**Hand-over note: mine-search drone**

The customer is a small workshop that builds survey drones to order for mine-clearance teams. Each team brings its own extra instruments. They need a six-rotor electric drone that carries a search radar low over ground nobody may walk on. They expect to sell 50 a year. It is a premium product: search quality and a safe return count for more than price.

What they ask for:

- An airframe of the 900 mm class, measured across the motor circle.
- Stowed, it fits a vehicle box of 650 x 650 x 700 mm. One person makes it ready without tools.
- Room for 2.2 kg of further instruments, with a take-off mass under 10 kg, which is what their operators' permits cover. Full thrust is then at least 1.5 times the weight.
- Without those instruments, 0.26 h of hover on one charge at about 1,000 W. Their chargers serve 22.2 V packs.
- Their radar module works from 1 to 5 GHz and has four SMA sockets. The four antennas are ours to design. Neighbours stand at least 350 mm apart and look within 10 degrees of plumb. During a search the landing gear stays out of a cone of 45 degrees about plumb below each antenna.
- Their laser altimeter reads from 0.1 to 12 m and has two screw holes 30 mm apart. It must read down to touchdown, and instruments hung under the drone must not block it.
- Landings at 1 m/s with everything aboard.
- Dusty fields, wet grass and light showers.

The workshop cannot cut carbon-fibre plate. It will pay for hard tooling only where a part cannot be made well without it.

## Design

## What the brief fixes

I budget 6.0 kg ready to fly, but my item count with wires comes to 7.0 kg. I therefore size for 7.0 + 2.2 = 9.2 kg, or 90 N.

- **Flight:** each rotor gives 25 N at its peak.
- **Landing:** stopping from 1 m/s in an assumed 25 mm adds 20 m/s² to gravity. On level ground each leg takes 9.2 x 29.8 / 2 = 137 N on average; a leg that yields like a spring peaks at twice that, 274 N.
- **Stowing:** with 381 mm propellers on a 900 mm circle the span is about 1.27 m, twice the box.

## Where antennas, arms and legs go

| Question | Option | Result |
|---|---|---|
| Antennas | four 129 mm domes side by side under the hub | 129 mm apart, 350 needed |
| | **one under each corner arm** | 394 mm apart at the closest |
| Arms | fixed | 1.27 m wide |
| | swung sideways, square to the hub's radius | motors 353 mm from the centre, about 770 mm over the pods |
| | **folded down** | about 500 x 575 mm |
| Landing gear | fixed legs | skid ends 17 degrees off plumb below the antennas |
| | **legs swung up by 66 degrees** | more than 65 degrees off plumb |

The two side arms carry no dome. Folded, they rest on the lowered legs at 83.5 degrees; the others go to 87, where neighbouring domes hang 8 mm apart.

## Rotors

Ideal hover power at 7.0 kg over 0.684 m² of disc is 440 W. At an assumed 45% overall efficiency that is about 980 W. The electronic modules take some 20 W more, which uses up the 1,000 W budget. At 9.2 kg the same sum gives about 66 A, for which I size the main leads.

The aircraft lands with a fifth of the charge in reserve. A 12 Ah pack would then hover for only 266 Wh x 0.8 / 1,000 W = 0.21 h. The pack therefore has 15 Ah and weighs 2.0 kg: 333 Wh x 0.8 / 1,000 W = 0.266 h.

At 25 N a rotor needs 236 W ideally. With a propeller figure of merit of 0.6, that is 0.50 N m at 7,500 rpm. A 400 rpm/V motor gives 0.0239 N m/A x 22.5 A = 0.54 N m. The margin is thin, so thrust goes on the test list.

Each rotor leans 3 degrees sideways, in the sense that adds to its own reaction torque: 25 N x sin 3° x 0.45 m = 0.6 N m of extra yaw. The pods' rivet holes set this lean, so pods come in two hands.

## Arm hinge and lock

Thrust puts 25 N x 327 mm = 8.2 N m on the hinge. The pivot sits low, 7 mm above the lower plate, so thrust presses the root's back against its bracket. The lock then only has to stop the arm dropping.

It is a hand-turned lever whose eccentric skirt wedges in front of a lug on the root. The ramp is under 4 degrees, so it holds itself. A ball plunger clicks into the top plate, and two spare clicks draw another 0.35 mm to take up wear. Nylon washers in the fork brake the arm as it comes down.

The arm is a 25 x 1 mm carbon tube. At the root socket's mouth it carries 25 x 289 = 7.2 N m on 435 mm³, or 17 MPa.

## Legs that lock without the servo

With a leg down, the crank lies 8 degrees past dead centre against its mount. The landing force has a 148 mm lever about the leg's pivot, and the link one of 23.3 mm, so the link pulls 137 x 148 / 23.3 = about 870 N, and 1,740 N at the peak. That pull holds the crank on its stop. The crank's journal runs in a bush in the mount, which takes the pull off the servo's shaft.

A 0.15 kg leg, whose weight acts about 270 mm out, takes 0.40 N m when level. The spring gives 8 N x 22 mm = 0.18 N m. Through the linkage the servo supplies about 0.21 N m, against 0.65 rated and 1.8 at stall.

## Keeping the radar quiet

Each antenna is a 96 mm board for a bow-tie pattern that is still to be drawn. It sits in a dome with copper paint inside, which screens it from motor and blades above. Carbon-loaded foam behind it damps the cavity. The domes stand square to the arms, so the beams lean 8 degrees outward.

## Instruments and altimeter

Two 12 mm rails carry the battery tray and, below it on four rubber mounts, an instrument deck. Ten spare holes in the deck's ears take each team's equipment; the receiver covers two more. The altimeter sits in a 50 mm tube under the deck, so instruments can hang beside the tube without blocking it. At the tube's lower end its face would be 112 mm above the ground, and grass over 12 mm tall would come too near to read. It therefore sits 60 mm higher, at 172 mm. The bore's wall stays 8 degrees outside the lenses' edge, which clears a laser's narrow beam.

## Pieces and processes at 50 a year

| Pieces | Material | Process and what it asks |
|---|---|---|
| Lower plate | G10, 3 mm | routed; carries the legs |
| Top plate, tray, deck, plain cheeks | phenolic laminate, 3 mm | routed; flat shapes |
| Brackets, roots, pods, locks, clamps, fans | PA12 | sintered without tools; pivot bores reamed |
| Arms, legs, skids, rails | carbon tube | bought cut, and drilled where needed |
| Gear mounts, knuckles, heat sinks, yokes | aluminium 6061 | milled, knuckles turned first |
| Cranks | aluminium 7075 | milled, spline broached |
| Motor plates, links, blade covers, servo cheeks | aluminium 6061 | laser-cut; close holes and threads made in jigs |
| Motor bases, bell caps, mast fittings | aluminium 6061 | turned |
| Blades | PA6-GF30 | injection moulded, two hands |
| Domes | ASA | vacuum formed; every rib keeps draft |
| Blade holders, absorbers | foam | die-cut, laser-cut |

The blades alone get hard moulds: 600 a year must match in shape and weight. Phenolic would not do for the lower plate. I estimate 210 MPa beside the gear mounts at the mean landing force, about half of what G10 bears, so the peak leaves no margin. The inertial unit's seat also thins the plate to 2.2 mm beside the left mount. A thicker plate or softer skids must mend this.

Stators, magnets, bearings, servos, battery and electronic modules are bought.

## Wiring

AWG8 leads run from the battery through an anti-spark plug to a board in the hub. Inside each arm a braid carries an AWG16 pair, the motor signal and, on the corner arms, the antenna's coax. It is tied at the bracket, and the slack for folding lies in the tube. Each motor's controller sits under it on a finned sink. The motor feeds have no fuses, since a blown one would drop the aircraft; each controller limits its own current.

A sealed switch under the deck, about 220 mm below the blades, blocks the motors on the ground. While it is off, or its lead is broken, the autopilot sends them no signal; in flight the autopilot ignores it. The operator turns it on last before take-off, and off before reaching for the battery plug.

## Assembly and service

Arms are finished and wired on the bench. Brackets, power board, retracts and rails go on the lower plate, then tray, deck and legs. The arms are pinned and plugged in before the top plate closes the hub. Locks, fans, propellers and battery come last. An arm comes off after the six locks and the top plate are unscrewed, the power unit is unplugged from the hub and the plate is lifted. Then the arm's pivot screw is drawn, and its leads are cut free of their tie and unplugged; a corner arm's coax is also taped under the lower plate.

## Check against the brief

| Target | Verdict |
|---|---|
| 900 mm class | met: 900 mm, at the motors' stators |
| Box 650 x 650 x 700 mm | met: about 500 x 575 x 618, legs down and mast upright |
| No tools | met: locks, blades, holders and mast collar turn by hand |
| Under 10 kg with 2.2 kg aboard | 9.2 kg estimated; to be weighed |
| Thrust 1.5 times weight | 6 x 25 N x cos 8° / 90 N = 1.65 by calculation; to be tested |
| Safe return | not shown with a rotor lost: stopping its opposite too leaves 99 N for 90 N; control is to be worked out, then tested |
| 0.26 h hover | not shown: 333 Wh x 0.8 / 1,000 W = 0.266 h, with a fifth of the charge left, but the power rests on an assumed efficiency; time and power are to be tested, and above 1,024 W the pack must grow or the mass shrink |
| Antennas 350 mm apart, within 10 degrees | met: 394 mm, 8 degrees |
| Landing gear outside 45 degrees | met with the legs up: more than 65 degrees |
| Radar band, 1 to 5 GHz | to be tested; at 1 GHz a 96 mm antenna is only 0.32 of a wavelength long, too short for a plain bow-tie; resistors must load its ends, at some cost in range |
| Radar sockets, altimeter holes, 22.2 V packs | met: four coax leads with SMA plugs, bosses 30 mm apart, a 22.2 V pack |
| Workshop's limits | met: carbon is bought as cut tube, and only the blades need hard moulds |
| Altimeter to touchdown | met on hard ground and in grass up to 172 - 100 = 72 mm tall, missed in taller grass; the buyer must say how tall it stands, and the altimeter go higher up the tube to suit; to be tested in grass |
| 1 m/s landing | not shown: the peak brings the lower plate to its limit, or past it where the inertial unit's seat thins it, and the 25 mm of travel is only assumed; both must be settled, then tested at 9.2 kg |
| Dust and showers | to be tested |
| Cost | not costed |

Weak spots still open:

- The aircraft is 1.0 kg over my own budget.
- The motors are open, with only bearing shields against dust; rubber-sealed bearings must be tried. The sinks have drains, but the power and converter boards stand open at the sides. Every board we make must therefore be varnished, save contacts and cooling faces; the model doesn't list this yet.
- Pulling the battery plug is the only isolation. A stray start could cut the hand reaching for it, so the motor switch goes off first; it stops the motors' signals, not their power. An isolator within reach from outside the blades has to be added.
- The link pulls beside the crank's bush, which loads the bush at its edge. The pressure there at 1,740 N is to be worked out, and the bearing widened if it is too high.

The model that follows does not have the antennas' pattern and its resistors yet. Both hold up its release.

design.py (build123d, millimetres) builds the pieces and their assembly, and ends with product, the parts list, where each made piece names the folder of its shop programs. Its other words: bodies: what moves as one, the first standing still; joins: how the copies of a body hold; joints: a tree, each at 0 in the pose drawn; stops: copies that meet at the end of a range; loops: pins that close a linkage; followers: pushed along until they touch; springs: their two ends; order: each copy with the way it comes from, and how far; show: about six seconds of the product at work; yearly: how many are made in a year; spec: the ratings, loads, sizes and flows of such a product; drives: what moves each axis; tools: tool points with their payload; balances: it walks, flies, swims or balances; harnesses: wires and cables with their ends, holds and runs, cut to length. Part 1 of 3:

FILE: design.py
"""Landmine detection hexacopter: folding 900 mm airframe, retracting legs, four radar domes and a sensor tube. The nose points to -x."""
import math

from build123d import *


# Holes
CLEAR_M3, CLEAR_M4 = 3.4, 4.3
PILOT, PILOT_DEPTH = 2.3, 11  # for 2.9 mm thread-forming screws
LEAD_IN = 0.5
BOND_GAP = 0.4  # on the diameter of a sintered socket
SLIT = 1.6  # of a clamp

# Hub
BEARINGS = [30 + 60 * k for k in range(6)]  # of the arms, from +x
ARMS = range(6)
NOSE_ARMS, BLACK_ARMS, SIDE_ARMS, DOME_ARMS, FOLDED_ARM = (2, 3), (0, 1, 4, 5), (1, 4), (0, 2, 3, 5), 1
HUB_R, HUB_GAP = 136, 40
PLATE_T = 3
LOWER_Z = 399
FLOOR_Z = LOWER_Z + PLATE_T
CEILING_Z = FLOOR_Z + HUB_GAP
TOP_Z = CEILING_Z + PLATE_T
LOWER_FLAT, TOP_FLAT, LOBE_W = 116, 86, 42
NOTCH_R, NOTCH_W = 126, 27  # the heel of a folded root rests on the notch's edge
LOWER_WINDOW_R, LOWER_WINDOW = 68, (28, 18)
TOP_WINDOW = [(52, -11), (80, -22), (94, 0), (80, 22), (52, 11)]
POST_R, POST_BEARINGS, SPACER_L, POST_L = 42, (90, 210, 330), 8, 30
POWER_BOARD_FLAT, POWER_BOARD_T = 42, 2
POWER_BOARD_Z = FLOOR_Z + SPACER_L
ARM_SOCKET_R, ARM_SOCKET_TURN, SIGNAL_SOCKET_R = 32, 30, 31  # on the power board
MAIN_PADS, MAIN_PITCH, MAIN_HOLE, SIGNALS_IN, OUTLETS = (16, 0), 12, 4.3, (-2, -17), [(-18, 6), (5, 18), (-18, -6)]
SOCKET_X, SOCKET_BODY, SOCKET_PITCH, SOCKET_DROP, SOCKET_FLANGE = 102, (16, 29), 38, 8, 5  # AS150 panel socket

# Arm hinge and lock
PIVOT_R, PIVOT_UP = 132, 7
DIHEDRAL, FOLD, SIDE_FOLD = 8, 87, 83.5  # on their heels, neighbouring domes hang 8 mm apart; the side arms come to rest on the legs
KNUCKLE_W, KNUCKLE_R = 22, 5.8
FORK_IN, FORK_OUT, FORK_R, BRACKET_W, BRACKET_L, BRIDGE_T = 11.3, 17.3, 6.5, 38, 20, 9
PIVOT_D, PIVOT_PLAY, PIVOT_SHANK, PIVOT_L = 4, 0.02, 33, 42  # a ground shank in reamed holes
FRICTION_D, FRICTION_T = 9, 0.8  # M4 nylon washers fill the fork, and the pivot's nut squeezes them to brake the arm's fall
TIE_BAR_X, TIE_BAR_Z, TIE_BAR_H = -12.5, 18, 3  # across the bracket's windows, for the leads' cable ties
BRACKET_SCREW_X, BRACKET_PEG_X, BRACKET_HOLE_Y, PEG_D, PEG_L = -15.5, -8.5, 15.1, 3, 2.5
LOCK_R, LOCK_H, LOCK_TURN, LOCK_PEG_R, LOCK_PEG_D, LOCK_TAIL = 126, 13, 90, 6.5, 4, 19
LUG_R, LUG_W, LUG_H, SKIRT_R = 12.5, 14, 4.5, 17
CAM = 0.8  # lug and skirt are eccentric by this much: a self-locking ramp of under 4 degrees
CAM_BITE, CLICK, SPARE_CLICKS = 0.04, 13, 2  # shut, the skirt presses the lug; two clicks more draw another 0.35 mm, for scatter and wear
CLICK_ANGLES = [*[CLICK * k for k in range(-SPARE_CLICKS, SPARE_CLICKS + 1)], LOCK_TURN]
DETENT_R, DETENT_HOLE, DETENT_FOOT_D, DETENT_LIFT = 11, 1.6, 7.4, 0.1  # about 7 N on the tail frees the lock
PLUNGER_D, PLUNGER_CORE, PLUNGER_L, PLUNGER_STROKE, BALL_R = 4, 3.3, 9, 0.8, 1.25  # M4 ball plunger
BALL_Z = math.sqrt(BALL_R**2 - (DETENT_HOLE / 2) ** 2)
LOCK_PIN_D, LOCK_SHOULDER, WAVE_FITTED = 4, 12, 0.8
LOCK_SEAT = LOCK_SHOULDER - PLATE_T - WAVE_FITTED

# Arm
ARM_L, TUBE_RISE = 327, 19  # pivot to rotor axis; tube axis over the pivot
TUBE_D, TUBE_WALL, TUBE_START, TUBE_END = 25, 1, 8, 290
SOCKET_D, ROOT_L, RIVET_X, POD_RIVET_X, RIVET_HOLE = 30, 38, 23, 277, 3.1
HOLDER_X, HOLDER_T, HOLDER_R, HOLDER_W, HOLDER_DROP = ROOT_L, 12, 22, 64, 54
HOLDER_SLOT_AT, HOLDER_SLOT, HOLDER_SLOT_Y, HOLDER_EYE = 47, 1, (2, 27.5), 6.5  # slid out, the closed slits grip the blades' tips
ROLL = 3  # sideways lean of the rotors, set by the pods' rivet holes

# Pod, heights from the tube's axis
POD_D, POD_BORE, POD_LOW, POD_HIGH, POD_NECK, POD_TIE_X = 62, 56, -6, 3.65, 61, -33.4
HOLDER_TO_POD, HOLDER_TO_DOME = ARM_L - POD_NECK - HOLDER_X - HOLDER_T, 152  # how far a blade holder slides out
EAR_CIRCLE_R, EAR_R, EAR_BEARINGS = 31.5, 4, (55, 125, 235, 305)
MOTOR_Z, MOTOR_PLATE_T, GASKET_T, PLATE_FLAT = 7, 2, 2, 27  # the foam gasket is squeezed by a third
SINK_D, SINK_H, SINK_POCKET_D, SINK_POCKET, FIN_H = 58, 8.5, 55, 3.5, 3.2
FIN_GAP, FIN_SLOT_X = 3.4, (4.6, 9.2, 13.8, 23)
ESC_D, BOARD_T, PAD_T, SHIM_T, ESC_HOLE_Y = 53, 1.6, 0.4, 0.3, 22.5
LAMP, LAMP_HOLE, LENS_D = (18, -14.7), 2.1, 2.8  # the arm lamp shines down through board, pad and sink
DRAIN_D, DRAIN_X = 2.5, 26.5  # at the cup's lowest point, with the arm up and with it folded
ESC_Z = POD_LOW - SINK_POCKET + SHIM_T

# Motor 4114, heights from its foot
BASE_D, BASE_T, BASE_STEP_D, STEM_D = 44, 6, 17, 13
MOUNT_R, VENT_R, VENT_D = 12.5, 15, 8
STATOR_D, STATOR_LOW, STATOR_HIGH, SLOTS, POLES = 41, 10, 24, 24, 22
BEARING_BORE, BEARING_D, BEARING_W, BEARING_RIB = 4, 9, 4, 7.6  # 684
BELL_D, BELL_BORE, BELL_LOW, BELL_HIGH = 47, 45, 7, 28.3
CAP_LOW, CAP_TOP, CAP_NOSE_D, CAP_VENT_R = 26.8, 29.5, 5.6, 16.5
CAP_BOSS_D, CAP_BOSS_H, YOKE_BORE, CAP_PILOT_PLAY, CAP_PILOT_H = 21, 5, 8, 0.03, 3  # the propeller's metal seat and its pilot
YOKE_Z = CAP_TOP + CAP_BOSS_H
CAP_PILOT_TOP = YOKE_Z + CAP_PILOT_H
GLUE_PLAY = 0.06
SEAT_D, SHAFT_D = BEARING_D + 0.03, BEARING_BORE - 0.005  # the outer rings are bonded in, the shaft pushes through the inner ones
SHAFT_LOW, SHAFT_TOP, SHAFT_PRESS = -2, 40, 0.03
CLIP_GROOVE_D, CLIP_GROOVE_W, CLIP_T = 3.2, 0.7, 0.6  # DIN 6799
FAN_H, FAN_ROOF, VANES = 4.7, 1, 18  # the fan is lower than the boss, and takes none of the screws' load

# Propeller 381 x 132
PROP_R, PROP_PITCH, BLADE_PIVOT, HUB_SCREW_R = 190.5, 132, 27, 7.5
YOKE_W, YOKE_T, YOKE_BOSS_L, COVER_T, ROOT_T, WASHER_T = 12, 3, 24, 2, 4, 0.5
YOKE_GAP = ROOT_T + 2 * WASHER_T
BLADE_Z = YOKE_Z + YOKE_T + YOKE_GAP / 2
COVER_Z = YOKE_Z + YOKE_T + YOKE_GAP
BLADE_EYE_R, BLADE_HOLE = 6.5, 3.25
# From the pivot: station, leading edge, trailing edge, thickness, edge land, share of the full twist
BLADE_SHANK = [(8, BLADE_EYE_R, -BLADE_EYE_R, ROOT_T, ROOT_T, 0), (14, 7.5, -8, 3.7, 2.7, 0.25), (22, 10, -14, 3.4, 1.2, 0.65), (32, 12, -23, 3.2, 0.7, 1)]
BLADE_WING = [BLADE_SHANK[-1], (62, 11.5, -20, 2.8, 0.7, 1), (96, 10, -16, 2.3, 0.7, 1), (130, 8.5, -12, 1.8, 0.7, 1), (PROP_R - BLADE_PIVOT, 6.5, -8, 1.4, 0.7, 1)]
ROTOR_ANGLES = (126, 90, 35, 68, 72, 85)  # of each yoke from its arm
BLADE_FOLDED = 94  # the tips lean together, into the holder
BLADE_LEADS, BLADE_LAGS = 130, 95  # how far a blade folds before it meets the hub

# Dome
DOME_X, CROWN_DROP, DOME_WALL = 259.5, 17, 1.2
DOME_RIBS = [(23, 0), (31.5, 2.5), (39, 7), (45.5, 13), (50.5, 20), (54.5, 27.5), (57.5, 35.5), (60, 44), (61.5, 52.5), (62.7, 61)]  # radius, depth
DOME_RIM = (64.5, 64)
STRAP_W, STRAP_SCREW_Y, STRAP_SLIT_Z, SADDLE_T, COAX_HOLE = 9, 16.3, -9.5, 2, 6.5
CARRIER_T, CARRIER_H, CARRIER_POST_X, ANTENNA_D, ANTENNA_PORT_X = 2, 38, 15, 96, -3.5
CARRIER_TIE, CARRIER_TIE_Z = (7.5, -13), -6.5  # bridge for the lead's cable tie
ABSORBER_T, ABSORBER_GAP, ABSORBER_HOLE, ABSORBER_SLOT = 18, 1, 6.5, (15, 34)

# Landing gear, y outward
SIDES = (1, -1)
SKID_L, SKID_D, SKID_WALL, SKID_Y, DAMPER_D, DAMPER_L = 454, 16, 1.5, 235, 26, 30
LEG_L, LEG_LEAN = 350, 25
LEG_Y = SKID_Y - LEG_L * math.sin(math.radians(LEG_LEAN))
LEG_Z = DAMPER_D / 2 + LEG_L * math.cos(math.radians(LEG_LEAN))
LEG_TUBE_TOP, LEG_TUBE_L, LEG_BOLT_IN, TEE_R = 22, 316, 16, 15
SPIGOT_D, SPIGOT_L, SPIGOT_BORE, SPIGOT_BORE_DEPTH, KNUCKLE_TOP, KNUCKLE_BEVEL = 22.9, 30, 19, 38, 5, 2.5
LEVER, CRANK, LINK, LINK_T, LINK_W, LINK_EYE_D, LINK_PIN_D = 26, 17, 40, 3, 6, 11, 5
LINK_X, TONGUE_T, TONGUE_R, CRANK_R, CRANK_T, LINK_SHOULDER = -3.5, 6, 6, 6, 5.5, 3.2
DEAD_CENTRE, PAST_CENTRE, CRANK_SWING = 48, 8, 141
CHEEK_X, CHEEK_T, SLEEVE_D = 11.2, 3, 6
MOUNT_Y, MOUNT_BOLT_Y, MOUNT_SCREW_Y, MOUNT_SCREW_X = (50, 110), (57, 94), (66, 104), 6.5
SERVO_L, SERVO_W, SERVO_UP, SERVO_DOWN, SERVO_AXIS, SERVO_EAR_T, SERVO_HOLES = 40.4, 20, 10, 26.7, 10.1, 2.5, (49.5, 10)  # standard servo
SERVO_X = CHEEK_X + CHEEK_T + SPACER_L + SERVO_EAR_T
SPLINE_D, SPLINE_TEETH, SPLINE_TOP, SPLINE_PLAY = 5.9, 25, 15.4, 0.06
CRANK_LOW, CRANK_HIGH, CRANK_BORE, JOURNAL_D = SERVO_UP + 2.1, SERVO_X - LINK_X, 7.5, 11.96  # heights from the servo's ears
BUSH_D, BUSH_L, BUSH_SEAT = 14.04, 8, 14  # an ISO 3547 bush comes oversize for its H7 seat
PILLOW_W, PILLOW_X = 20, LINK_X + CRANK_T + 0.3
SPRING_POST, SPRING_POST_D, SPRING_POST_BORE = (111, 352), 6, 3.2
HOOK_GROOVE_D, HOOK_GROOVE_W = 5, 1.6  # seats the spring's hook, which is 6.3 inside
RING_DOWN, EYE_OUT, EYE_R, SLEEVE_DOWN = 152, 21, 3.5, 182
SPRING_D, SPRING_WIRE, SPRING_COILS, SPRING_FREE = 8.3, 1, 80, 94  # pulls 17 N with the leg down, 8 N with it up

# Rails and payload
RAIL_L, RAIL_D, RAIL_Y, RAIL_Z = 280, 12, 55, 306
HANGER_X, HANGER_T, HANGER_SCREW_X, HANGER_LUG_Y, HANGER_BOSS = 75, 7, 15, 11.5, 3.5
HANGER_RIB, HANGER_RIB_T, HANGER_RIB_Z, HANGER_SCREW_IN = 16, 2.5, 20, 12  # ribs and a third screw, inboard, take the sway
HANGER_H = LOWER_Z - RAIL_Z
CONVERTER, CONVERTER_UP, CONVERTER_HOLES = (62, 50), 59, [(-16, 20), (16, 20), (0, -20)]
CONVERTER_IN, CONVERTER_OUT = (-20, -9), (-25, 9)
CLAMP_X, CLAMP_H, TRAY_SCREW_Y, BUFFER_Y, BUFFER_H, CLAMP_EAR_T = (-110, 52), 20, 43, 29, 10, 4
TRAY_X, TRAY_W = (-126, 82), 92
PRESS_NUT_D = 4.2  # shank of an M3 press nut
TRAY_Z = RAIL_Z + CLAMP_H / 2
DECK_Z = RAIL_Z - CLAMP_H / 2 - BUFFER_H - PLATE_T
DECK_X, DECK_W, DECK_EARS, DECK_SPAN = (-130, 76), 92, [(-130, -88), (-74, -42), (42, 76)], 132
DECK_HOLE_Y, DECK_HOLE_PITCH, KEY_HOLE = 59, 12, 5  # spare holes in the ears; a key reaches the tray's screws through the deck
BATTERY, BATTERY_X, STRAP_X, BELT_W, BELT_T = (172, 76, 64), -6, (-42, 22), 25, 1.2
SENSOR_X, SENSOR_D, SENSOR_WALL, SENSOR_LOW = -20, 50, 1.8, 112
MOUTH_Z, MOUTH_D, FLARE_SCREW_Z, BULKHEAD_Z = 70, 78, 197, 188  # the altimeter needs 100 mm to the top of the grass
FLANGE_T, FLANGE_EAR_R, FLANGE_BEARINGS = 2, 32, (75, 195, 315)
ALTIMETER_PITCH = 30
WHIP = (-50, 30)
COMPUTER, COMPUTER_X = (28, 72, 34), -110
RADIO, RADAR, GEAR_BOX, GEAR_BOX_X = (40, 26, 10), (60, 34, 12), (26, 36, 10), 73
RECEIVER, RECEIVER_AT = (36, 22, 9), (-110, -56)
SWITCH, SWITCH_AT = (12, 18, 9), (-81, -36)  # blocks the motors on the ground
AUTOPILOT, AUTOPILOT_BEARING, AUTOPILOT_R = (26, 54, 16), 240, 102
IMU, IMU_AT, IMU_SEAT, IMU_PLAY = (36, 26, 22), (38, -86), 0.8, 0.2  # a routed seat sets it square to the flight axes
POWER_UNIT, POWER_UNIT_AT = (27, 34, 11), (-33, 2)

# Sockets of the bought modules: plug, mouth, way out
UP, DOWN, AFT, FORE, FAR, NEAR = [0, 0, 1], [0, 0, -1], [1, 0, 0], [-1, 0, 0], [0, 1, 0], [0, -1, 0]
PORTS = {
    "Autopilot": {"motors": ("JST GH 8", (-5, 0, 16), UP), "power": ("JST GH 4", (-3, -17, 16), UP), "imu": ("JST GH 5", (-3, 17, 16), UP),
                  "receiver": ("JST GH 3", (13, -3, 8), AFT), "payload": ("JST GH 7", (6, -15, 16), UP), "switch": ("JST GH 2", (13, 8, 8), AFT)},
    "Inertial unit": {"bus": ("JST GH 4", (18, -4, 8), AFT)},
    "Power unit": {"battery": ("JST XH 2", (-13.5, 6, 6), FORE), "bus": ("JST GH 4", (-4, -17, 6), NEAR), "puck": ("JST GH 4", (13.5, 10, 6), AFT)},
    "Radar module": {"data": ("JST GH 6", (-30, 0, 7), FORE)},
    "Gear controller": {"supply": ("JST XH 3", (-13, 0, 5), FORE), "servo 1": ("Dupont 3", (2, -18, 6), NEAR), "servo 2": ("Dupont 3", (2, 18, 6), FAR)},
    "Payload computer": {"supply": ("JST XH 2", (-5, -36, 24), NEAR), "autopilot": ("JST GH 3", (6, -8, 34), UP), "radar": ("JST GH 6", (6, 5, 34), UP),
                         "radio": ("JST GH 5", (-14, 10, 9), FORE), "altimeter": ("JST GH 4", (-14, -10, 9), FORE)},
    "Receiver": {"bus": ("JST GH 3", (10, 11, 5), FAR)},
    "Telemetry radio": {"data": ("JST GH 5", (-20, -4, 5), FORE)},
    "Altimeter": {"data": ("JST GH 4", (0, 0, 0), UP)},
}
RADAR_PORT_X, RADAR_PORT_Z, SMA_D, SMA_L = 20, 6, 6.35, 2  # four SMA sockets in the radar's sides, clear of the battery

# Mast, heights from the top plate
MAST = (-4, -26)
FOOT_D, FOOT_T, FOOT_SCREW_R, FOOT_POST_D, FOOT_H, MAST_PIVOT, FOOT_SLOT = 26, 5, 9.5, 10, 18, 13, 4
STUB_D, STUB_SHOULDER, STUB_TOP, STUB_BORE, MAST_PIN_D = 8, 7.5, 25, 12, 2  # from the pivot
COLLAR_D, COLLAR_SKIRT, COLLAR_THREAD, COLLAR_PITCH = 14, 9, 9, 1.25
COLLAR_TURNS, COLLAR_OFF = 9, 16  # turns that free the hinge; that take the collar off its thread
MAST_D, MAST_L, SEAT_T = 4, 131, 2
PUCK_D, PUCK_H = 62, 14
MAST_ROD_Z = TOP_Z + MAST_PIVOT + STUB_TOP - STUB_BORE
PUCK_Z = MAST_ROD_Z + MAST_L + SEAT_T

CUT = Mode.SUBTRACT
ON_FLOOR = (Align.CENTER, Align.CENTER, Align.MIN)


def polar(r, angle, centre=(0, 0)):
    return (centre[0] + r * math.cos(math.radians(angle)), centre[1] + r * math.sin(math.radians(angle)))


def heading(a, b):
    return math.degrees(math.atan2(b[1] - a[1], b[0] - a[0]))


# The retract linkage in (y, z): with the leg down the crank lies just past dead centre, against the mount.
LEG_PIVOT = (LEG_Y, LEG_Z)
LEVER_PIN = polar(LEVER, 90 + LEG_LEAN, LEG_PIVOT)
CRANK_ALONG, CRANK_ACROSS = polar(CRANK, PAST_CENTRE)
CRANK_AXIS = polar(math.sqrt(LINK**2 - CRANK_ACROSS**2) - CRANK_ALONG, DEAD_CENTRE, LEVER_PIN)
CRANK_PIN = polar(CRANK, DEAD_CENTRE + PAST_CENTRE, CRANK_AXIS)
MOUNT_T = round(LOWER_Z - CRANK_PIN[1] - CRANK_R, 2)
CRANK_DROP = round(LOWER_Z - CRANK_AXIS[1], 2)
SPRING_EYE = polar(EYE_OUT, LEG_LEAN, polar(RING_DOWN, LEG_LEAN - 90, LEG_PIVOT))
SPRING_TOP = polar(SPRING_POST_D / 2, heading(SPRING_POST, SPRING_EYE), SPRING_POST)
SPRING_END = polar(EYE_R, heading(SPRING_EYE, SPRING_POST), SPRING_EYE)
SPRING_L = math.dist(SPRING_TOP, SPRING_END)
CHEEK_BOLTS = [*[(y, LOWER_Z - MOUNT_T / 2) for y in MOUNT_BOLT_Y], SPRING_POST]
SERVO_MIDDLE = (CRANK_AXIS[0] + SERVO_AXIS - SERVO_L / 2, CRANK_AXIS[1])
SERVO_SCREWS = [(SERVO_MIDDLE[0] + u * SERVO_HOLES[0] / 2, SERVO_MIDDLE[1] + v * SERVO_HOLES[1] / 2) for u in SIDES for v in SIDES]

# Hole patterns
EARS = [polar(EAR_CIRCLE_R, a) for a in EAR_BEARINGS]
MOTOR_HOLES = [polar(MOUNT_R, 45 + 90 * k) for k in range(4)]
BASE_VENTS = [polar(VENT_R, 90 * k) for k in range(4)]
CAP_VENTS = [polar(CAP_VENT_R, 30 + 60 * k) for k in range(6)]
HUB_HOLES = [(s * HUB_SCREW_R, 0) for s in SIDES]
BLADE_HOLES = [(s * BLADE_PIVOT, 0) for s in SIDES]
ESC_HOLES = [(0, s * ESC_HOLE_Y) for s in SIDES]
DRAINS = [(s * DRAIN_X, 0) for s in SIDES]
STRAP_HOLES = [(0, s * STRAP_SCREW_Y) for s in SIDES]
ANTENNA_HOLES = [(s * CARRIER_POST_X, 0) for s in SIDES]
BRACKET_SCREWS = [polar(s * BRACKET_HOLE_Y, a + 90, polar(PIVOT_R + BRACKET_SCREW_X, a)) for a in BEARINGS for s in SIDES]
BRACKET_PEGS = [polar(s * BRACKET_HOLE_Y, a + 90, polar(PIVOT_R + BRACKET_PEG_X, a)) for a in BEARINGS for s in SIDES]
CLICK_HOLES = [polar(DETENT_R, a + 180 + turn, polar(LOCK_R, a)) for a in BEARINGS for turn in CLICK_ANGLES]
POSTS = [polar(POST_R, a) for a in POST_BEARINGS]
MOUNT_SCREWS = [(u * MOUNT_SCREW_X, s * y) for s in SIDES for y in MOUNT_SCREW_Y for u in SIDES]
HANGER_HOLES = [(HANGER_SCREW_X, 0), (-HANGER_SCREW_X, 0), (0, -HANGER_SCREW_IN)]
HANGER_SCREWS = [(u * HANGER_X + x, s * (RAIL_Y + y)) for s in SIDES for u in SIDES for x, y in HANGER_HOLES]
SOCKET_SCREWS = [(SOCKET_X, s * SOCKET_PITCH / 2) for s in SIDES]
FOOT_HOLES = [polar(FOOT_SCREW_R, 45 + 90 * k) for k in range(4)]
FOOT_SCREWS = [(MAST[0] + x, MAST[1] + y) for x, y in FOOT_HOLES]
TRAY_SCREWS = [(x, s * TRAY_SCREW_Y) for s in SIDES for x in CLAMP_X]
BUFFERS = [(x, s * BUFFER_Y) for s in SIDES for x in CLAMP_X]
FLANGE_HOLES = [polar(FLANGE_EAR_R, a) for a in FLANGE_BEARINGS]
FLANGE_SCREWS = [(SENSOR_X + x, y) for x, y in FLANGE_HOLES]


# ---------------------------------------------------------------- features
def block(xs, ys, zs, mode=Mode.ADD):
    """A box between two values on each axis."""
    with Locations((sum(xs) / 2, sum(ys) / 2, sum(zs) / 2)):
        Box(abs(xs[1] - xs[0]), abs(ys[1] - ys[0]), abs(zs[1] - zs[0]), mode=mode)


def across(width):
    return (-width / 2, width / 2)


def rod(d, start, end, mode=Mode.ADD):
    """A cylinder from one point to another."""
    run = Vector(end) - Vector(start)
    with Locations(Plane(start, z_dir=run).location):
        Cylinder(d / 2, run.length, align=ON_FLOOR, mode=mode)


def posts(d, places, low, high, mode=Mode.ADD):
    """Upright cylinders at several places."""
    with Locations(*[(x, y, low) for x, y in places]):
        Cylinder(d / 2, high - low, align=ON_FLOOR, mode=mode)


def disc(d, low, high, mode=Mode.ADD):
    posts(d, [(0, 0)], low, high, mode)


def socket(d, mouth, floor):
    """A bore with a lead-in at its mouth."""
    rod(d, mouth, floor, CUT)
    with Locations(Plane(mouth, z_dir=Vector(floor) - Vector(mouth)).location):
        Cone(d / 2 + LEAD_IN, d / 2, LEAD_IN, align=ON_FLOOR, mode=CUT)


def outline(points, plane=Plane.XY):
    with BuildSketch(plane) as sketch:
        with BuildLine():
            Polyline(*points, close=True)
        make_face()
    return sketch.sketch


def turned(profile, mode=Mode.ADD):
    """A profile of (radius, height) turned about z."""
    revolve(outline(profile, Plane.XZ), Axis.Z, mode=mode)


def circles(d, places, mode=Mode.SUBTRACT):
    with Locations(*places):
        Circle(d / 2, mode=mode)


def hexagon(flats, low, high, mode=Mode.ADD):
    with BuildSketch(Plane.XY.offset(low)) as sketch:
        RegularPolygon(flats / 2, 6, major_radius=False)
    extrude(sketch.sketch, high - low, mode=mode)


def tube(d, wall, length):
    disc(d, 0, length)
    disc(d - 2 * wall, 0, length, CUT)


# ---------------------------------------------------------------- hub
def hub_outline(flat, reach, blend):
    with BuildSketch() as sketch:
        RegularPolygon(flat, 6, major_radius=False, rotation=30)
        with PolarLocations(reach / 2, 6, BEARINGS[0]):
            Rectangle(reach, LOBE_W)
        fillet(sketch.vertices().filter_by(lambda v: math.hypot(v.X, v.Y) < reach), blend)
        fillet(sketch.vertices().filter_by(lambda v: math.hypot(v.X, v.Y) > reach), 3)
    return sketch.sketch


def inertial_seat():
    with BuildSketch(Plane.XY.offset(PLATE_T)) as sketch:
        with Locations(IMU_AT):
            RectangleRounded(IMU[0] + IMU_PLAY, IMU[1] + IMU_PLAY, 2)
    return sketch.sketch


def make_lower_plate():  # glass-epoxy laminate
    with BuildPart() as plate:
        with BuildSketch():
            add(hub_outline(LOWER_FLAT, HUB_R, 6))
            with PolarLocations(NOTCH_R + 10, 6, BEARINGS[0]):
                RectangleRounded(20, NOTCH_W, 2, mode=CUT)
            with PolarLocations(LOWER_WINDOW_R, 2, BEARINGS[0]):
                SlotOverall(*LOWER_WINDOW, mode=CUT)
            with PolarLocations(LOWER_WINDOW_R, 2, -BEARINGS[0]):
                SlotOverall(*LOWER_WINDOW, mode=CUT)
            with Locations((SOCKET_X, 0)):
                RectangleRounded(SOCKET_BODY[0] + 0.6, SOCKET_BODY[1] + 0.6, 3, mode=CUT)
            circles(CLEAR_M3, BRACKET_SCREWS + POSTS + MOUNT_SCREWS + HANGER_SCREWS + SOCKET_SCREWS)
            circles(PEG_D + 0.2, BRACKET_PEGS)
        extrude(amount=PLATE_T)
        extrude(inertial_seat(), -IMU_SEAT, mode=CUT)
    return plate.part


def make_top_plate():  # phenolic laminate
    with BuildSketch() as window:
        add(outline(TOP_WINDOW))
        fillet(window.vertices(), 7)
    with BuildSketch() as peg_slot:
        with BuildLine() as track:
            CenterArc((0, 0), LOCK_PEG_R, 180 - SPARE_CLICKS * CLICK, SPARE_CLICKS * CLICK + LOCK_TURN - 1.7)
        SlotArc(track.edge(), LOCK_PEG_D + 0.4)
    with BuildPart() as plate:
        with BuildSketch():
            add(hub_outline(TOP_FLAT, PIVOT_R - 0.3, 16))
            with PolarLocations(0, 6, BEARINGS[0]):
                add(window.sketch, mode=CUT)
            with PolarLocations(LOCK_R, 6, BEARINGS[0]):
                add(peg_slot.sketch, mode=CUT)
                Circle((LOCK_PIN_D + 0.1) / 2, mode=CUT)
            circles(CLEAR_M3, BRACKET_SCREWS + POSTS + FOOT_SCREWS)
            circles(DETENT_HOLE, CLICK_HOLES)
            circles(PEG_D + 0.2, BRACKET_PEGS)
        extrude(amount=PLATE_T)
    return plate.part


def make_arm_bracket():
    """Stands between the plates; x = 0 is the arm's pivot and the face that takes its thrust."""
    screws = [(BRACKET_SCREW_X, s * BRACKET_HOLE_Y) for s in SIDES]
    with BuildPart() as bracket:
        block((-BRACKET_L, 0), across(BRACKET_W), (0, HUB_GAP))
        fillet(bracket.edges().filter_by(Axis.Z), 2)
        for s in SIDES:  # room for the pivot's head and nut
            block((-FORK_R - 0.5, 0), (s * FORK_OUT, s * BRACKET_W), (0, 2 * PIVOT_UP + 2), CUT)
        rod(2 * FORK_R, (0, -FORK_OUT, PIVOT_UP), (0, FORK_OUT, PIVOT_UP))
        block((0, HUB_R - PIVOT_R), across(2 * FORK_OUT), (0, PIVOT_UP))
        with BuildSketch(Plane.YZ):  # cable way
            with Locations((0, (HUB_GAP - BRIDGE_T + 3) / 2)):
                RectangleRounded(2 * FORK_IN, HUB_GAP - BRIDGE_T - 3, 3)
        extrude(amount=-BRACKET_L, mode=CUT)
        fillet(bracket.faces().sort_by(Axis.X)[0].inner_wires()[0].edges(), 2)  # the lead slides here as the arm folds
        block((-9, FORK_R + 1), across(2 * FORK_IN), (0, 20), CUT)
        with BuildSketch(Plane.XZ):
            with Locations((TIE_BAR_X, HUB_GAP / 2)):
                RectangleRounded(8, 14, 2)
            with Locations((TIE_BAR_X, TIE_BAR_Z)):
                Rectangle(8, TIE_BAR_H, mode=CUT)
        extrude(amount=BRACKET_W, both=True, mode=CUT)
        posts(PEG_D, [(BRACKET_PEG_X, y) for _, y in screws], -PEG_L, HUB_GAP + PEG_L)
        ends = bracket.edges().group_by(Axis.Z)
        chamfer(ends[0] + ends[-1], 0.4)
        rod(PIVOT_D, (0, -BRACKET_W, PIVOT_UP), (0, BRACKET_W, PIVOT_UP), CUT)
        posts(PILOT, screws, 0, PILOT_DEPTH, CUT)
        posts(PILOT, screws, HUB_GAP - PILOT_DEPTH, HUB_GAP, CUT)
        posts(4, [(LOCK_R - PIVOT_R, 0)], HUB_GAP - 6.5, HUB_GAP, CUT)  # M3 heat-set insert
    return bracket.part


def make_arm_lock():
    """The skirt at +x wedges in front of the root's lug and draws it home. The ball plunger in the tail's foot clicks into the top plate, and the peg stops the lock when open."""
    roof, nose = LUG_H + 0.5, SKIRT_R - 2
    with BuildPart() as lock:
        turned([(0, 0.9), (SKIRT_R, 0.9), (SKIRT_R, roof + 2), (nose, roof + 4), (0, roof + 4)])
        posts(2 * (LUG_R - CAM_BITE), [(0, -CAM)], 0, roof, CUT)
        extrude(outline([(0, -4), (18, -16.5), (18, 6), (0, 4)]), LOCK_H, mode=Mode.INTERSECT)
        with BuildSketch(Plane.XY.offset(roof)) as grip:
            add(outline([(-LOCK_TAIL, -4), (0, -6.5), (nose, -6.5), (nose, 6.5), (0, 6.5), (-LOCK_TAIL, 4)]))
            fillet(grip.vertices(), 3.5)
        extrude(amount=LOCK_H - roof)
        fillet(lock.edges().group_by(Axis.Z)[-1], 0.8)
        disc(11, 0, roof)
        block((-DETENT_R, 0), across(DETENT_FOOT_D), (0, roof))
        posts(DETENT_FOOT_D, [(-DETENT_R, 0)], 0, roof)
        posts(LOCK_PEG_D, [(-LOCK_PEG_R, 0)], -PEG_L, 0)
        with BuildSketch(Plane.XY.offset(LOCK_H)):
            with Locations(((nose - LOCK_TAIL) / 2, 0)):
                SlotOverall(nose + LOCK_TAIL - 3, PLUNGER_D + 0.6)
        extrude(amount=DETENT_LIFT + PLUNGER_L - LOCK_H, mode=CUT)
        disc(9.4, LOCK_SEAT, LOCK_H, CUT)
        disc(LOCK_PIN_D, 0, LOCK_H, CUT)
        posts(PLUNGER_CORE, [(-DETENT_R, 0)], 0, LOCK_H, CUT)  # sintered at core size, then tapped
    return lock.part


def make_power_board():
    with BuildPart() as board:
        with BuildSketch() as sketch:
            RegularPolygon(POWER_BOARD_FLAT, 6, major_radius=False, rotation=30)
            fillet(sketch.vertices(), 5)
            circles(3.2, POSTS)
            circles(MAIN_HOLE, [(MAIN_PADS[0], s * MAIN_PITCH / 2) for s in SIDES])
        extrude(amount=POWER_BOARD_T)
    return board.part


# ---------------------------------------------------------------- arm
def make_arm_root():
    """Origin on the pivot, x along the tube. The back face and the lug stand plumb when the arm is up; folded, the heel lies flat on the notch's edge."""
    plumb = Rot(0, DIHEDRAL, 0)
    top = TOP_Z - FLOOR_Z - PIVOT_UP
    heel = [polar(down, FOLD - DIHEDRAL - 90, polar(NOTCH_R - PIVOT_R, FOLD - DIHEDRAL)) for down in (0, PIVOT_UP + PLATE_T + 1)]
    with BuildPart() as root:
        rod(SOCKET_D, (0, 0, TUBE_RISE), (ROOT_L, 0, TUBE_RISE))
        extrude(outline([(0, 0), *heel, (13, -3.5), (ROOT_L, 3), (ROOT_L, TUBE_RISE), (0, TUBE_RISE)], Plane.XZ), KNUCKLE_W / 2, both=True)
        with Locations(plumb):
            block((-20, 0), across(40), (0, 50), CUT)
        rod(2 * KNUCKLE_R, (0, -KNUCKLE_W / 2, 0), (0, KNUCKLE_W / 2, 0))
        with BuildSketch(Plane(plumb).offset(top - 5)):
            with Locations((LOCK_R - PIVOT_R, -CAM)):
                Circle(LUG_R)
            Rectangle(10, LUG_W, align=(Align.MIN, Align.CENTER), mode=Mode.INTERSECT)
        extrude(amount=5 + LUG_H)
        for s in SIDES:  # pockets between the ribs
            block((14, ROOT_L - 4), (s * 1, s * 9), (-KNUCKLE_R, 4), CUT)
        for s in SIDES:  # seats of the friction washers
            rod(FRICTION_D + 0.3, (0, s * (FORK_IN - FRICTION_T), 0), (0, s * FORK_IN, 0), CUT)
        socket(TUBE_D + BOND_GAP, (ROOT_L, 0, TUBE_RISE), (TUBE_START, 0, TUBE_RISE))
        rod(TUBE_D - 3, (-5, 0, TUBE_RISE), (TUBE_START, 0, TUBE_RISE), CUT)
        fillet(root.faces().filter_by(Plane.YZ.rotated((0, DIHEDRAL, 0))).sort_by(SortBy.AREA)[-1].inner_wires()[0].edges(), 2.5)  # the leads bend over this edge
        rod(PIVOT_D, (0, -20, 0), (0, 20, 0), CUT)
        rod(RIVET_HOLE, (RIVET_X, -20, TUBE_RISE), (RIVET_X, 20, TUBE_RISE), CUT)
    return root.part


def make_arm_tube():
    with BuildPart() as arm:
        rod(TUBE_D, (TUBE_START, 0, 0), (TUBE_END, 0, 0))
        rod(TUBE_D - 2 * TUBE_WALL, (TUBE_START, 0, 0), (TUBE_END, 0, 0), CUT)
        rod(RIVET_HOLE, (RIVET_X, -TUBE_D, 0), (RIVET_X, TUBE_D, 0), CUT)
        posts(RIVET_HOLE, [(POD_RIVET_X, 0)], -TUBE_D, TUBE_D, CUT)
        posts(COAX_HOLE, [(DOME_X, 0)], -TUBE_D, 0, CUT)
    return arm.part


def make_blade_holder():
    """Foam clip that grips the tube; turned up and slid out, its slits take the folded blades."""
    inner, outer = HOLDER_SLOT_Y
    with BuildPart() as holder:
        with BuildSketch() as sketch:
            add(outline([(-HOLDER_W / 2, -HOLDER_DROP), (HOLDER_W / 2, -HOLDER_DROP), polar(HOLDER_R, 10), polar(HOLDER_R, 170)]))
            fillet(sketch.vertices().group_by(Axis.Y)[0], 5)
            Circle(HOLDER_R)
            Circle(TUBE_D / 2 - 1, mode=CUT)
            Rectangle(HOLDER_W / 2, 20, align=(Align.MIN, Align.CENTER), mode=CUT)
            with Locations(*[(s * (inner + outer) / 2, -HOLDER_SLOT_AT) for s in SIDES]):
                SlotOverall(outer - inner, HOLDER_SLOT, mode=CUT)
            circles(HOLDER_EYE, [(s * (inner + HOLDER_EYE / 2), -HOLDER_SLOT_AT) for s in SIDES])  # room for the die's ejector
        extrude(amount=HOLDER_T)
    return holder.part


def pod_outline(d):
    with BuildSketch() as sketch:
        Circle(d / 2)
        circles(2 * EAR_R, EARS, Mode.ADD)
        fillet(sketch.vertices().filter_by(lambda v: abs(v.Y) > 1 and abs(math.hypot(v.X, v.Y) - d / 2) < 0.01), 3.5)
    return sketch.sketch


def pod(hand):
    """Origin where the rotor's axis meets the tube's. Its rivet holes lean against the hand, so that the tube's plumb ones set the rotor's roll."""
    seat = TUBE_END - ARM_L
    with BuildPart() as piece:
        rod(SOCKET_D, (-POD_NECK, 0, 0), (-24, 0, 0))
        extrude(outline([(-46, -12), (-20, -23), (-20, 23), (-46, 12)], Plane.XY.offset(POD_LOW)), POD_HIGH - POD_LOW)
        extrude(outline([(seat, 16), (-PLATE_FLAT - 1.5, 9), (-PLATE_FLAT - 1.5, POD_HIGH), (0, POD_HIGH), (0, 16)], Plane.XZ), 20, both=True, mode=CUT)
        extrude(Plane.XY.offset(POD_LOW) * pod_outline(POD_D), POD_HIGH - POD_LOW)
        with BuildSketch(Plane.XY.offset(POD_HIGH)):  # lands that limit the gasket's squeeze
            circles(2 * EAR_R, EARS, Mode.ADD)
            Circle(POD_D / 2 + 0.3, mode=CUT)
        extrude(amount=MOTOR_Z - MOTOR_PLATE_T - POD_HIGH)
        disc(POD_BORE, POD_LOW, POD_HIGH, CUT)
        disc(SINK_D + 1, -20, POD_LOW, CUT)
        block((-POD_BORE / 2 - 1, -PLATE_FLAT + 3), across(30), (POD_HIGH - 1.2, POD_HIGH))  # ledge under the gasket
        socket(TUBE_D + BOND_GAP, (-POD_NECK, 0, 0), (seat, 0, 0))
        with BuildSketch(Plane.YZ.offset(seat)):  # cable way
            with Locations((0, POD_LOW)):
                RectangleRounded(18, 8.4, 3, align=(Align.CENTER, Align.MIN))
        extrude(amount=14, mode=CUT)
        for s in SIDES:  # slots for the lead's cable tie
            block((POD_TIE_X - 1.6, POD_TIE_X + 1.6), (s * 2.6, s * 4.6), (-SOCKET_D, POD_LOW), CUT)
        posts(CLEAR_M3, EARS, POD_LOW, MOTOR_Z, CUT)
        with Locations(Rot(-ROLL * hand, 0, 0)):
            posts(RIVET_HOLE, [(POD_RIVET_X - ARM_L, 0)], -SOCKET_D, SOCKET_D, CUT)
    return piece.part


def make_anticlockwise_pod():
    return pod(1)


def make_clockwise_pod():
    return pod(-1)


def neck_flat(at_x):
    with Locations((-at_x, 0)):
        Rectangle(10, POD_D, align=(Align.MAX, Align.CENTER), mode=CUT)


def make_motor_plate():
    with BuildPart() as plate:
        with BuildSketch():
            add(pod_outline(POD_D))
            neck_flat(PLATE_FLAT)
            circles(CLEAR_M3, EARS + MOTOR_HOLES)
            circles(VENT_D, BASE_VENTS)
            circles(10, [(0, 0)])
        extrude(amount=MOTOR_PLATE_T)
    return plate.part


def make_motor_gasket():
    with BuildSketch() as opening:
        Circle(POD_BORE / 2)
        neck_flat(PLATE_FLAT - 3)
    with BuildPart() as gasket:
        with BuildSketch():
            Circle(POD_D / 2)
            neck_flat(PLATE_FLAT)
            circles(CLEAR_M3, EARS)
            add(opening.sketch, mode=CUT)
        extrude(amount=GASKET_T)
    return gasket.part


def fin_slots():
    """Middle and length of each slot between the sink's fins."""
    return [(s * x, 2 * round(math.sqrt((SINK_D / 2 - 1.5) ** 2 - (x + FIN_GAP / 2) ** 2))) for x in FIN_SLOT_X for s in SIDES]


def make_heat_sink():
    """Closes the pod from below; its rim lies at z = 0."""
    with BuildPart() as sink:
        extrude(pod_outline(SINK_D), -SINK_H)
        disc(SINK_POCKET_D, -SINK_POCKET, 0, CUT)
        with BuildSketch(Plane.XY.offset(-SINK_H)):
            for x, length in fin_slots():
                with Locations((x, 0)):
                    SlotOverall(length, FIN_GAP, rotation=90)
        extrude(amount=FIN_H, mode=CUT)
        posts(3, EARS, -SINK_H, 0, CUT)
        posts(2, ESC_HOLES, -SINK_H, 0, CUT)
        posts(LENS_D, [LAMP], -SINK_H, 0, CUT)
        posts(DRAIN_D, DRAINS, -SINK_H, 0, CUT)
    return sink.part


def make_thermal_pad():
    with BuildPart() as pad:
        disc(ESC_D, 0, PAD_T)
        posts(5.4, ESC_HOLES, 0, PAD_T, CUT)  # round the washers that limit its squeeze
        posts(3, [LAMP], 0, PAD_T, CUT)
        posts(DRAIN_D, DRAINS, 0, PAD_T, CUT)
    return pad.part


def make_lamp_lens():
    r, length = (LENS_D - GLUE_PLAY) / 2, SINK_H - SINK_POCKET - 0.2
    with BuildPart() as lens:
        turned([(0, -1), (1.2, -0.8), (2, -0.3), (2, 0), (r, 0), (r, length - 0.3), (r - 0.3, length), (0, length)])
    return lens.part


def make_speed_controller():
    with BuildPart() as board:
        disc(ESC_D, 0, BOARD_T)
        posts(2.2, ESC_HOLES, 0, BOARD_T, CUT)
        posts(LAMP_HOLE, [LAMP], 0, BOARD_T, CUT)
    return board.part


# ---------------------------------------------------------------- motor
def make_motor_base():
    stem, seat, rib = (STEM_D - GLUE_PLAY) / 2, SEAT_D / 2, BEARING_RIB / 2
    with BuildPart() as base:
        turned([(seat + 0.3, 0), (BASE_D / 2 - 0.3, 0), (BASE_D / 2, 0.3), (BASE_D / 2, BASE_T - 0.3), (BASE_D / 2 - 0.3, BASE_T), (BASE_STEP_D / 2, BASE_T),
                (BASE_STEP_D / 2, STATOR_LOW), (stem, STATOR_LOW), (stem, STATOR_HIGH - 0.3), (stem - 0.3, STATOR_HIGH), (seat + 0.3, STATOR_HIGH), (seat, STATOR_HIGH - 0.3),
                (seat, STATOR_HIGH - BEARING_W), (rib, STATOR_HIGH - BEARING_W), (rib, BEARING_W), (seat, BEARING_W), (seat, 0.3)])
        posts(3, MOTOR_HOLES, 0, BASE_T, CUT)
        posts(VENT_D, BASE_VENTS, 0, BASE_T, CUT)
    return base.part


def make_stator_core():
    with BuildPart() as core:
        with BuildSketch(Plane.XY.offset(STATOR_LOW)):
            Circle(STATOR_D / 2)
            Circle(STATOR_D / 2 - 1, mode=CUT)
            with PolarLocations(STATOR_D / 2, SLOTS, 180 / SLOTS):
                Rectangle(4, 1.4, mode=CUT)
            with PolarLocations(16, SLOTS):
                Rectangle(8, 1.6)
            Circle(12.5)
        extrude(amount=STATOR_HIGH - STATOR_LOW)
        socket(STEM_D, (0, 0, STATOR_LOW), (0, 0, STATOR_HIGH))
    return core.part


def make_stator_winding():
    with BuildPart() as winding:
        with PolarLocations(0, SLOTS):
            block((13.4, 19.2), across(3.3), (STATOR_LOW - 2, STATOR_HIGH + 2))
            block((13, 20), across(1.6), (STATOR_LOW, STATOR_HIGH), CUT)
        turned([(14, STATOR_LOW - 2.5), (16, STATOR_LOW - 2.5), (16, STATOR_LOW - 1.5), (14, STATOR_LOW - 1.5)])  # links between the coils
    return winding.part


def make_magnet_ring():
    with BuildPart() as ring:
        with BuildSketch(Plane.XY.offset(STATOR_LOW)):
            Circle((BELL_BORE - GLUE_PLAY) / 2)
            Circle(STATOR_D / 2 + 0.3, mode=CUT)
            with PolarLocations(STATOR_D / 2, POLES):
                Rectangle(2.6, 0.8, mode=CUT)
        extrude(amount=STATOR_HIGH - STATOR_LOW)
    return ring.part


def make_rotor_ring():
    with BuildPart() as ring:
        disc(BELL_D, BELL_LOW, BELL_HIGH)
        disc(BELL_BORE, BELL_LOW, BELL_HIGH, CUT)
    return ring.part


def make_bell_cap():
    """The propeller's yoke is screwed down on the boss, and centred by the pilot above it."""
    spigot, bore, pilot = (BELL_BORE - GLUE_PLAY) / 2, (BEARING_BORE - SHAFT_PRESS) / 2, (YOKE_BORE - CAP_PILOT_PLAY) / 2
    with BuildPart() as cap:
        turned([(bore, STATOR_HIGH), (CAP_NOSE_D / 2, STATOR_HIGH), (CAP_NOSE_D / 2, CAP_LOW), (spigot - 0.3, CAP_LOW), (spigot, CAP_LOW + 0.3), (spigot, BELL_HIGH),
                (BELL_D / 2, BELL_HIGH), (BELL_D / 2, CAP_TOP), (CAP_BOSS_D / 2, CAP_TOP), (CAP_BOSS_D / 2, YOKE_Z - 0.3), (CAP_BOSS_D / 2 - 0.3, YOKE_Z), (pilot, YOKE_Z),
                (pilot, CAP_PILOT_TOP - 0.4), (pilot - 0.4, CAP_PILOT_TOP), (bore, CAP_PILOT_TOP)])
        posts(3, HUB_HOLES, STATOR_HIGH, YOKE_Z, CUT)
        posts(VENT_D, CAP_VENTS, STATOR_HIGH, CAP_TOP, CUT)
    return cap.part


def make_motor_shaft():
    with BuildPart() as shaft:
        disc(SHAFT_D, SHAFT_LOW, SHAFT_TOP)
        chamfer(shaft.edges().filter_by(GeomType.CIRCLE), 0.3)
        for z in (-CLIP_GROOVE_W, CAP_PILOT_TOP):  # two clips carry the thrust from the bell to the lower bearing
            turned([(CLIP_GROOVE_D / 2, z), (BEARING_BORE, z), (BEARING_BORE, z + CLIP_GROOVE_W), (CLIP_GROOVE_D / 2, z + CLIP_GROOVE_W)], CUT)
    return shaft.part


def make_bearing_inner():
    with BuildPart() as ring:
        turned([(BEARING_BORE / 2, 0), (2.8, 0), (2.8, 1.3), (2.5, 1.3), (2.5, 2.7), (2.8, 2.7), (2.8, BEARING_W), (BEARING_BORE / 2, BEARING_W)])
    return ring.part


def make_bearing_outer():
    with BuildPart() as ring:
        turned([(3.8, 0), (BEARING_D / 2 - 0.15, 0), (BEARING_D / 2, 0.15), (BEARING_D / 2, BEARING_W - 0.15), (BEARING_D / 2 - 0.15, BEARING_W), (3.8, BEARING_W),
                (3.8, BEARING_W - 0.3), (2.85, BEARING_W - 0.3), (2.85, 2.68), (2.53, 2.68), (2.53, 1.32), (2.85, 1.32), (2.85, 0.3), (3.8, 0.3)])
    return ring.part


def make_shaft_clip():
    with BuildPart() as clip:
        tube(7, (7 - CLIP_GROOVE_D) / 2, CLIP_T)
        extrude(outline([(0, -1.35), (1.5, -1.35), (4, -2.2), (4, 2.2), (1.5, 1.35), (0, 1.35)]), CLIP_T, mode=CUT)
    return clip.part


def make_fan():
    """Radial fan, bonded round the bell's boss: draws air up through the windings and throws it out between the vanes."""
    hub, under = CAP_VENT_R - VENT_D / 2, FAN_H - FAN_ROOF
    with BuildPart() as fan:
        turned([(0, 0), (hub, 0), (hub, under), (BELL_D / 2, under), (BELL_D / 2, FAN_H - 0.4), (BELL_D / 2 - 0.4, FAN_H), (0, FAN_H)])
        with PolarLocations(0, VANES):
            block((17, BELL_D / 2 - 0.1), across(2), (0, under))
        with GridLocations(2 * hub, YOKE_W + 2.6, 2, 2):  # driving lugs beside the yoke
            block(across(4), across(2), (FAN_H, FAN_H + 1.5))
        socket(CAP_BOSS_D + BOND_GAP, (0, 0, 0), (0, 0, FAN_H))
    return fan.part


# ---------------------------------------------------------------- propeller
def make_blade_yoke():
    with BuildPart() as yoke:
        with BuildSketch():
            SlotCenterToCenter(2 * BLADE_PIVOT, YOKE_W)
        extrude(amount=YOKE_T)
        with BuildSketch():
            SlotOverall(YOKE_BOSS_L, YOKE_W)
        extrude(amount=YOKE_T + YOKE_GAP)
        posts(3, BLADE_HOLES, 0, YOKE_T, CUT)
        posts(3.1, HUB_HOLES, 0, YOKE_T + YOKE_GAP, CUT)
        disc(YOKE_BORE, 0, YOKE_T + YOKE_GAP, CUT)
    return yoke.part


def make_blade_cover():
    with BuildPart() as cover:
        with BuildSketch() as sketch:
            SlotCenterToCenter(2 * BLADE_PIVOT, YOKE_W - 1)
            Circle(8.5)
            fillet(sketch.vertices().filter_by(lambda v: abs(v.X) < 10), 8)
            with Locations((-17.5, 0), (17.5, 0)):
                SlotOverall(10, 4, mode=CUT)
            circles(3.1, HUB_HOLES + BLADE_HOLES)
            circles(5, [(0, 0)])
        extrude(amount=COVER_T)
    return cover.part


def blade_point(row, hand, share, face):
    """A point of a blade's section: share runs from the leading edge (0) to the trailing edge (1); face is 1 above, 0 on the camber line, -1 below."""
    x, lead, trail, thick, land, twist = row
    y = lead + (trail - lead) * share
    slope = twist * PROP_PITCH / (2 * math.pi * (x + BLADE_PIVOT))
    camber = twist * 0.12 * (lead - trail) * share * (1 - share)
    swell = math.sin(math.pi * abs(share) ** 0.7)
    return (x, hand * y, slope * (y - lead / 3) + camber + face * (land + (thick - land) * swell) / 2)


def blade_section(row, hand):
    upper, lower = ([blade_point(row, hand, share, face) for share in (0, 0.1, 0.25, 0.45, 0.7, 1)] for face in SIDES)
    with BuildLine(mode=Mode.PRIVATE) as section:
        Spline(*upper)
        Line(upper[-1], lower[-1])
        Spline(*lower[::-1])
        Line(lower[0], upper[0])
    return Face(section.wire())


def blade(hand):
    """Origin on the pivot, x outward; the leading edge lies toward hand * y."""
    with BuildPart() as piece:
        disc(2 * BLADE_EYE_R, *across(ROOT_T))
        block((0, BLADE_SHANK[0][0]), across(2 * BLADE_EYE_R), across(ROOT_T))
        loft([blade_section(row, hand) for row in BLADE_SHANK])
        loft([blade_section(row, hand) for row in BLADE_WING])
        disc(BLADE_HOLE, -ROOT_T, ROOT_T, CUT)
    return piece.part


def make_anticlockwise_blade():
    return blade(1)


def make_clockwise_blade():
    return blade(-1)

# ---------------------------------------------------------------- dome
def dome_body(inset=0):
    """All that lies within the ribbed face, or within the face that is inset from it; the crown is at z = 0."""
    nodes = [(0, 0), *DOME_RIBS, DOME_RIM]
    points = [(DOME_RIBS[0][0] - inset / 5, -inset)]
    for before, (r, depth), after in zip(nodes[1:], nodes[2:], nodes[3:]):
        points.append(polar(inset, -90 - heading(before, after), (r, -depth)))
    with BuildPart(mode=Mode.PRIVATE) as body:
        with BuildSketch(Plane.XZ):
            with BuildLine():
                for a, b in zip(points, points[1:]):
                    fall = -heading(a, b)
                    bulge = min(17, fall - 2, 88 - fall)  # each rib keeps 2 degrees of draft
                    SagittaArc(a, b, math.dist(a, b) / 2 * math.tan(math.radians(bulge / 2)))
                Polyline(points[-1], (DOME_RIM[0] - inset, -DOME_RIM[1]), (0, -DOME_RIM[1]), (0, -inset), points[0])
            make_face()
        revolve(axis=Axis.Z)
    return body.part


def make_dome():
    """Sprayed inside with conductive copper paint, it is the antenna's cavity: it turns the beam to the ground and screens it from motor and blades."""
    with BuildPart() as dome:
        add(dome_body())
        add(dome_body(DOME_WALL), mode=CUT)
        posts(CLEAR_M3, STRAP_HOLES, -3, 1, CUT)
        disc(COAX_HOLE, -3, 1, CUT)
    return dome.part


def make_dome_strap():
    """A slit collar round the tube, whose axis is x; one of the dome's screws crosses the slit and draws it shut."""
    low = SADDLE_T - CROWN_DROP
    with BuildPart() as strap:
        rod(TUBE_D + 3.6, (-STRAP_W / 2, 0, 0), (STRAP_W / 2, 0, 0))
        extrude(outline([(-19.8, low), (19.8, low), (19.8, -1), (12, 7), (-12, 7), (-19.8, -1)], Plane.YZ), STRAP_W / 2, both=True)
        socket(TUBE_D + 0.1, (STRAP_W / 2, 0, 0), (-STRAP_W / 2, 0, 0))
        block(across(2 * STRAP_W), (0, TUBE_D), (STRAP_SLIT_Z - SLIT / 2, STRAP_SLIT_Z + SLIT / 2), CUT)
        posts(CLEAR_M3, STRAP_HOLES, low, STRAP_SLIT_Z, CUT)
        posts(PILOT, STRAP_HOLES, low, 0, CUT)
        disc(COAX_HOLE, low, 0, CUT)
    return strap.part


def make_dome_saddle():
    with BuildPart() as saddle:
        with BuildSketch(Plane.XY.offset(-CROWN_DROP)):
            RectangleRounded(12, 42, 4)
            Circle(11)
            circles(CLEAR_M3, STRAP_HOLES)
            circles(COAX_HOLE, [(0, 0)])
        extrude(amount=SADDLE_T)
        block((STRAP_W / 2 + 1, 12), across(44), (SADDLE_T - CROWN_DROP - 0.6, 0), CUT)  # passes under the pod's neck
    return saddle.part


def make_antenna_carrier():
    with BuildPart() as carrier:
        disc(41, -CARRIER_T, 0)
        with Locations(*[(x, y, -CARRIER_H) for x, y in ANTENNA_HOLES]):
            Cone(3.3, 4.6, CARRIER_H - CARRIER_T, align=ON_FLOOR)
        with Locations(CARRIER_TIE):
            block(across(3), across(9), (CARRIER_TIE_Z, -CARRIER_T))
            block(across(3), across(5), (CARRIER_TIE_Z + 2, -CARRIER_T), CUT)
        posts(PILOT, ANTENNA_HOLES, -CARRIER_H, PILOT_DEPTH - CARRIER_H, CUT)
        posts(CLEAR_M3, STRAP_HOLES, -CARRIER_T, 0, CUT)
        disc(COAX_HOLE, -CARRIER_T, 0, CUT)
    return carrier.part


def make_antenna_absorber():
    """Carbon-loaded foam between antenna and dome, which stops the cavity from ringing. It grips the carrier's posts."""
    width, length = ABSORBER_SLOT
    with BuildPart() as absorber:
        with BuildSketch():
            Circle(ANTENNA_D / 2)
            SlotCenterToCenter(2 * CARRIER_POST_X, ABSORBER_HOLE, mode=CUT)
            with Locations((0, (length - width) / 2)):  # for balun, plug and lead
                SlotOverall(length, width, rotation=90, mode=CUT)
        extrude(amount=ABSORBER_T)
    return absorber.part


def make_radar_antenna():
    with BuildPart() as board:
        disc(ANTENNA_D, 0, BOARD_T)
        posts(3.2, ANTENNA_HOLES, 0, BOARD_T, CUT)
    return board.part


# ---------------------------------------------------------------- landing gear
def from_leg_pivot(places):
    return [(y - LEG_Y, z - LEG_Z) for y, z in places]


def make_right_gear_mount():
    """Hangs under the lower plate between the cheeks, with the crank's bearing and stop; y is measured from the leg's pivot."""
    axis = CRANK_AXIS[0] - LEG_Y
    with BuildPart() as mount:
        block(across(2 * CHEEK_X), [y - LEG_Y for y in MOUNT_Y], (-MOUNT_T, 0))
        fillet(mount.edges().filter_by(Axis.Z), 2)
        posts(3, [(x, y - LEG_Y) for x, y in MOUNT_SCREWS[:4]], -MOUNT_T, 0, CUT)
        block((PILLOW_X, CHEEK_X), (axis - PILLOW_W / 2, axis + PILLOW_W / 2), (-CRANK_DROP - PILLOW_W / 2, -MOUNT_T))
        rod(BUSH_SEAT, (0, axis, -CRANK_DROP), (CHEEK_X, axis, -CRANK_DROP), CUT)
        for y in MOUNT_BOLT_Y:
            rod(CLEAR_M3, (-20, y - LEG_Y, -MOUNT_T / 2), (20, y - LEG_Y, -MOUNT_T / 2), CUT)
    return mount.part


def make_left_gear_mount():
    with BuildPart() as mount:
        add(make_right_gear_mount())
        mirror(about=Plane.YZ, mode=Mode.REPLACE)
    return mount.part


def cheek_outline():
    with BuildSketch() as sketch:
        add(outline(from_leg_pivot([(48, LOWER_Z), (48, 360), (LEG_Y - 7, LEG_Z - 9), (LEG_Y + 5, LEG_Z - 9), (117, 349), (117, 360), (111, LOWER_Z)])))
        fillet(sketch.vertices(), 4)
        circles(CLEAR_M3, from_leg_pivot(CHEEK_BOLTS))
        circles(4.1, [(0, 0)])
        circles(14, [(-2, 20)])
        with Locations(*from_leg_pivot([SERVO_MIDDLE])):
            SlotOverall(SERVO_L, SERVO_W, mode=CUT)
    return sketch.sketch


def make_servo_cheek():
    with BuildPart() as cheek:
        with BuildSketch():
            add(cheek_outline())
            circles(3, from_leg_pivot(SERVO_SCREWS))
        extrude(amount=CHEEK_T / 2, both=True)
    return cheek.part


def make_plain_cheek():  # phenolic laminate
    with BuildPart() as cheek:
        with BuildSketch():
            add(cheek_outline())
        extrude(amount=CHEEK_T / 2, both=True)
    return cheek.part
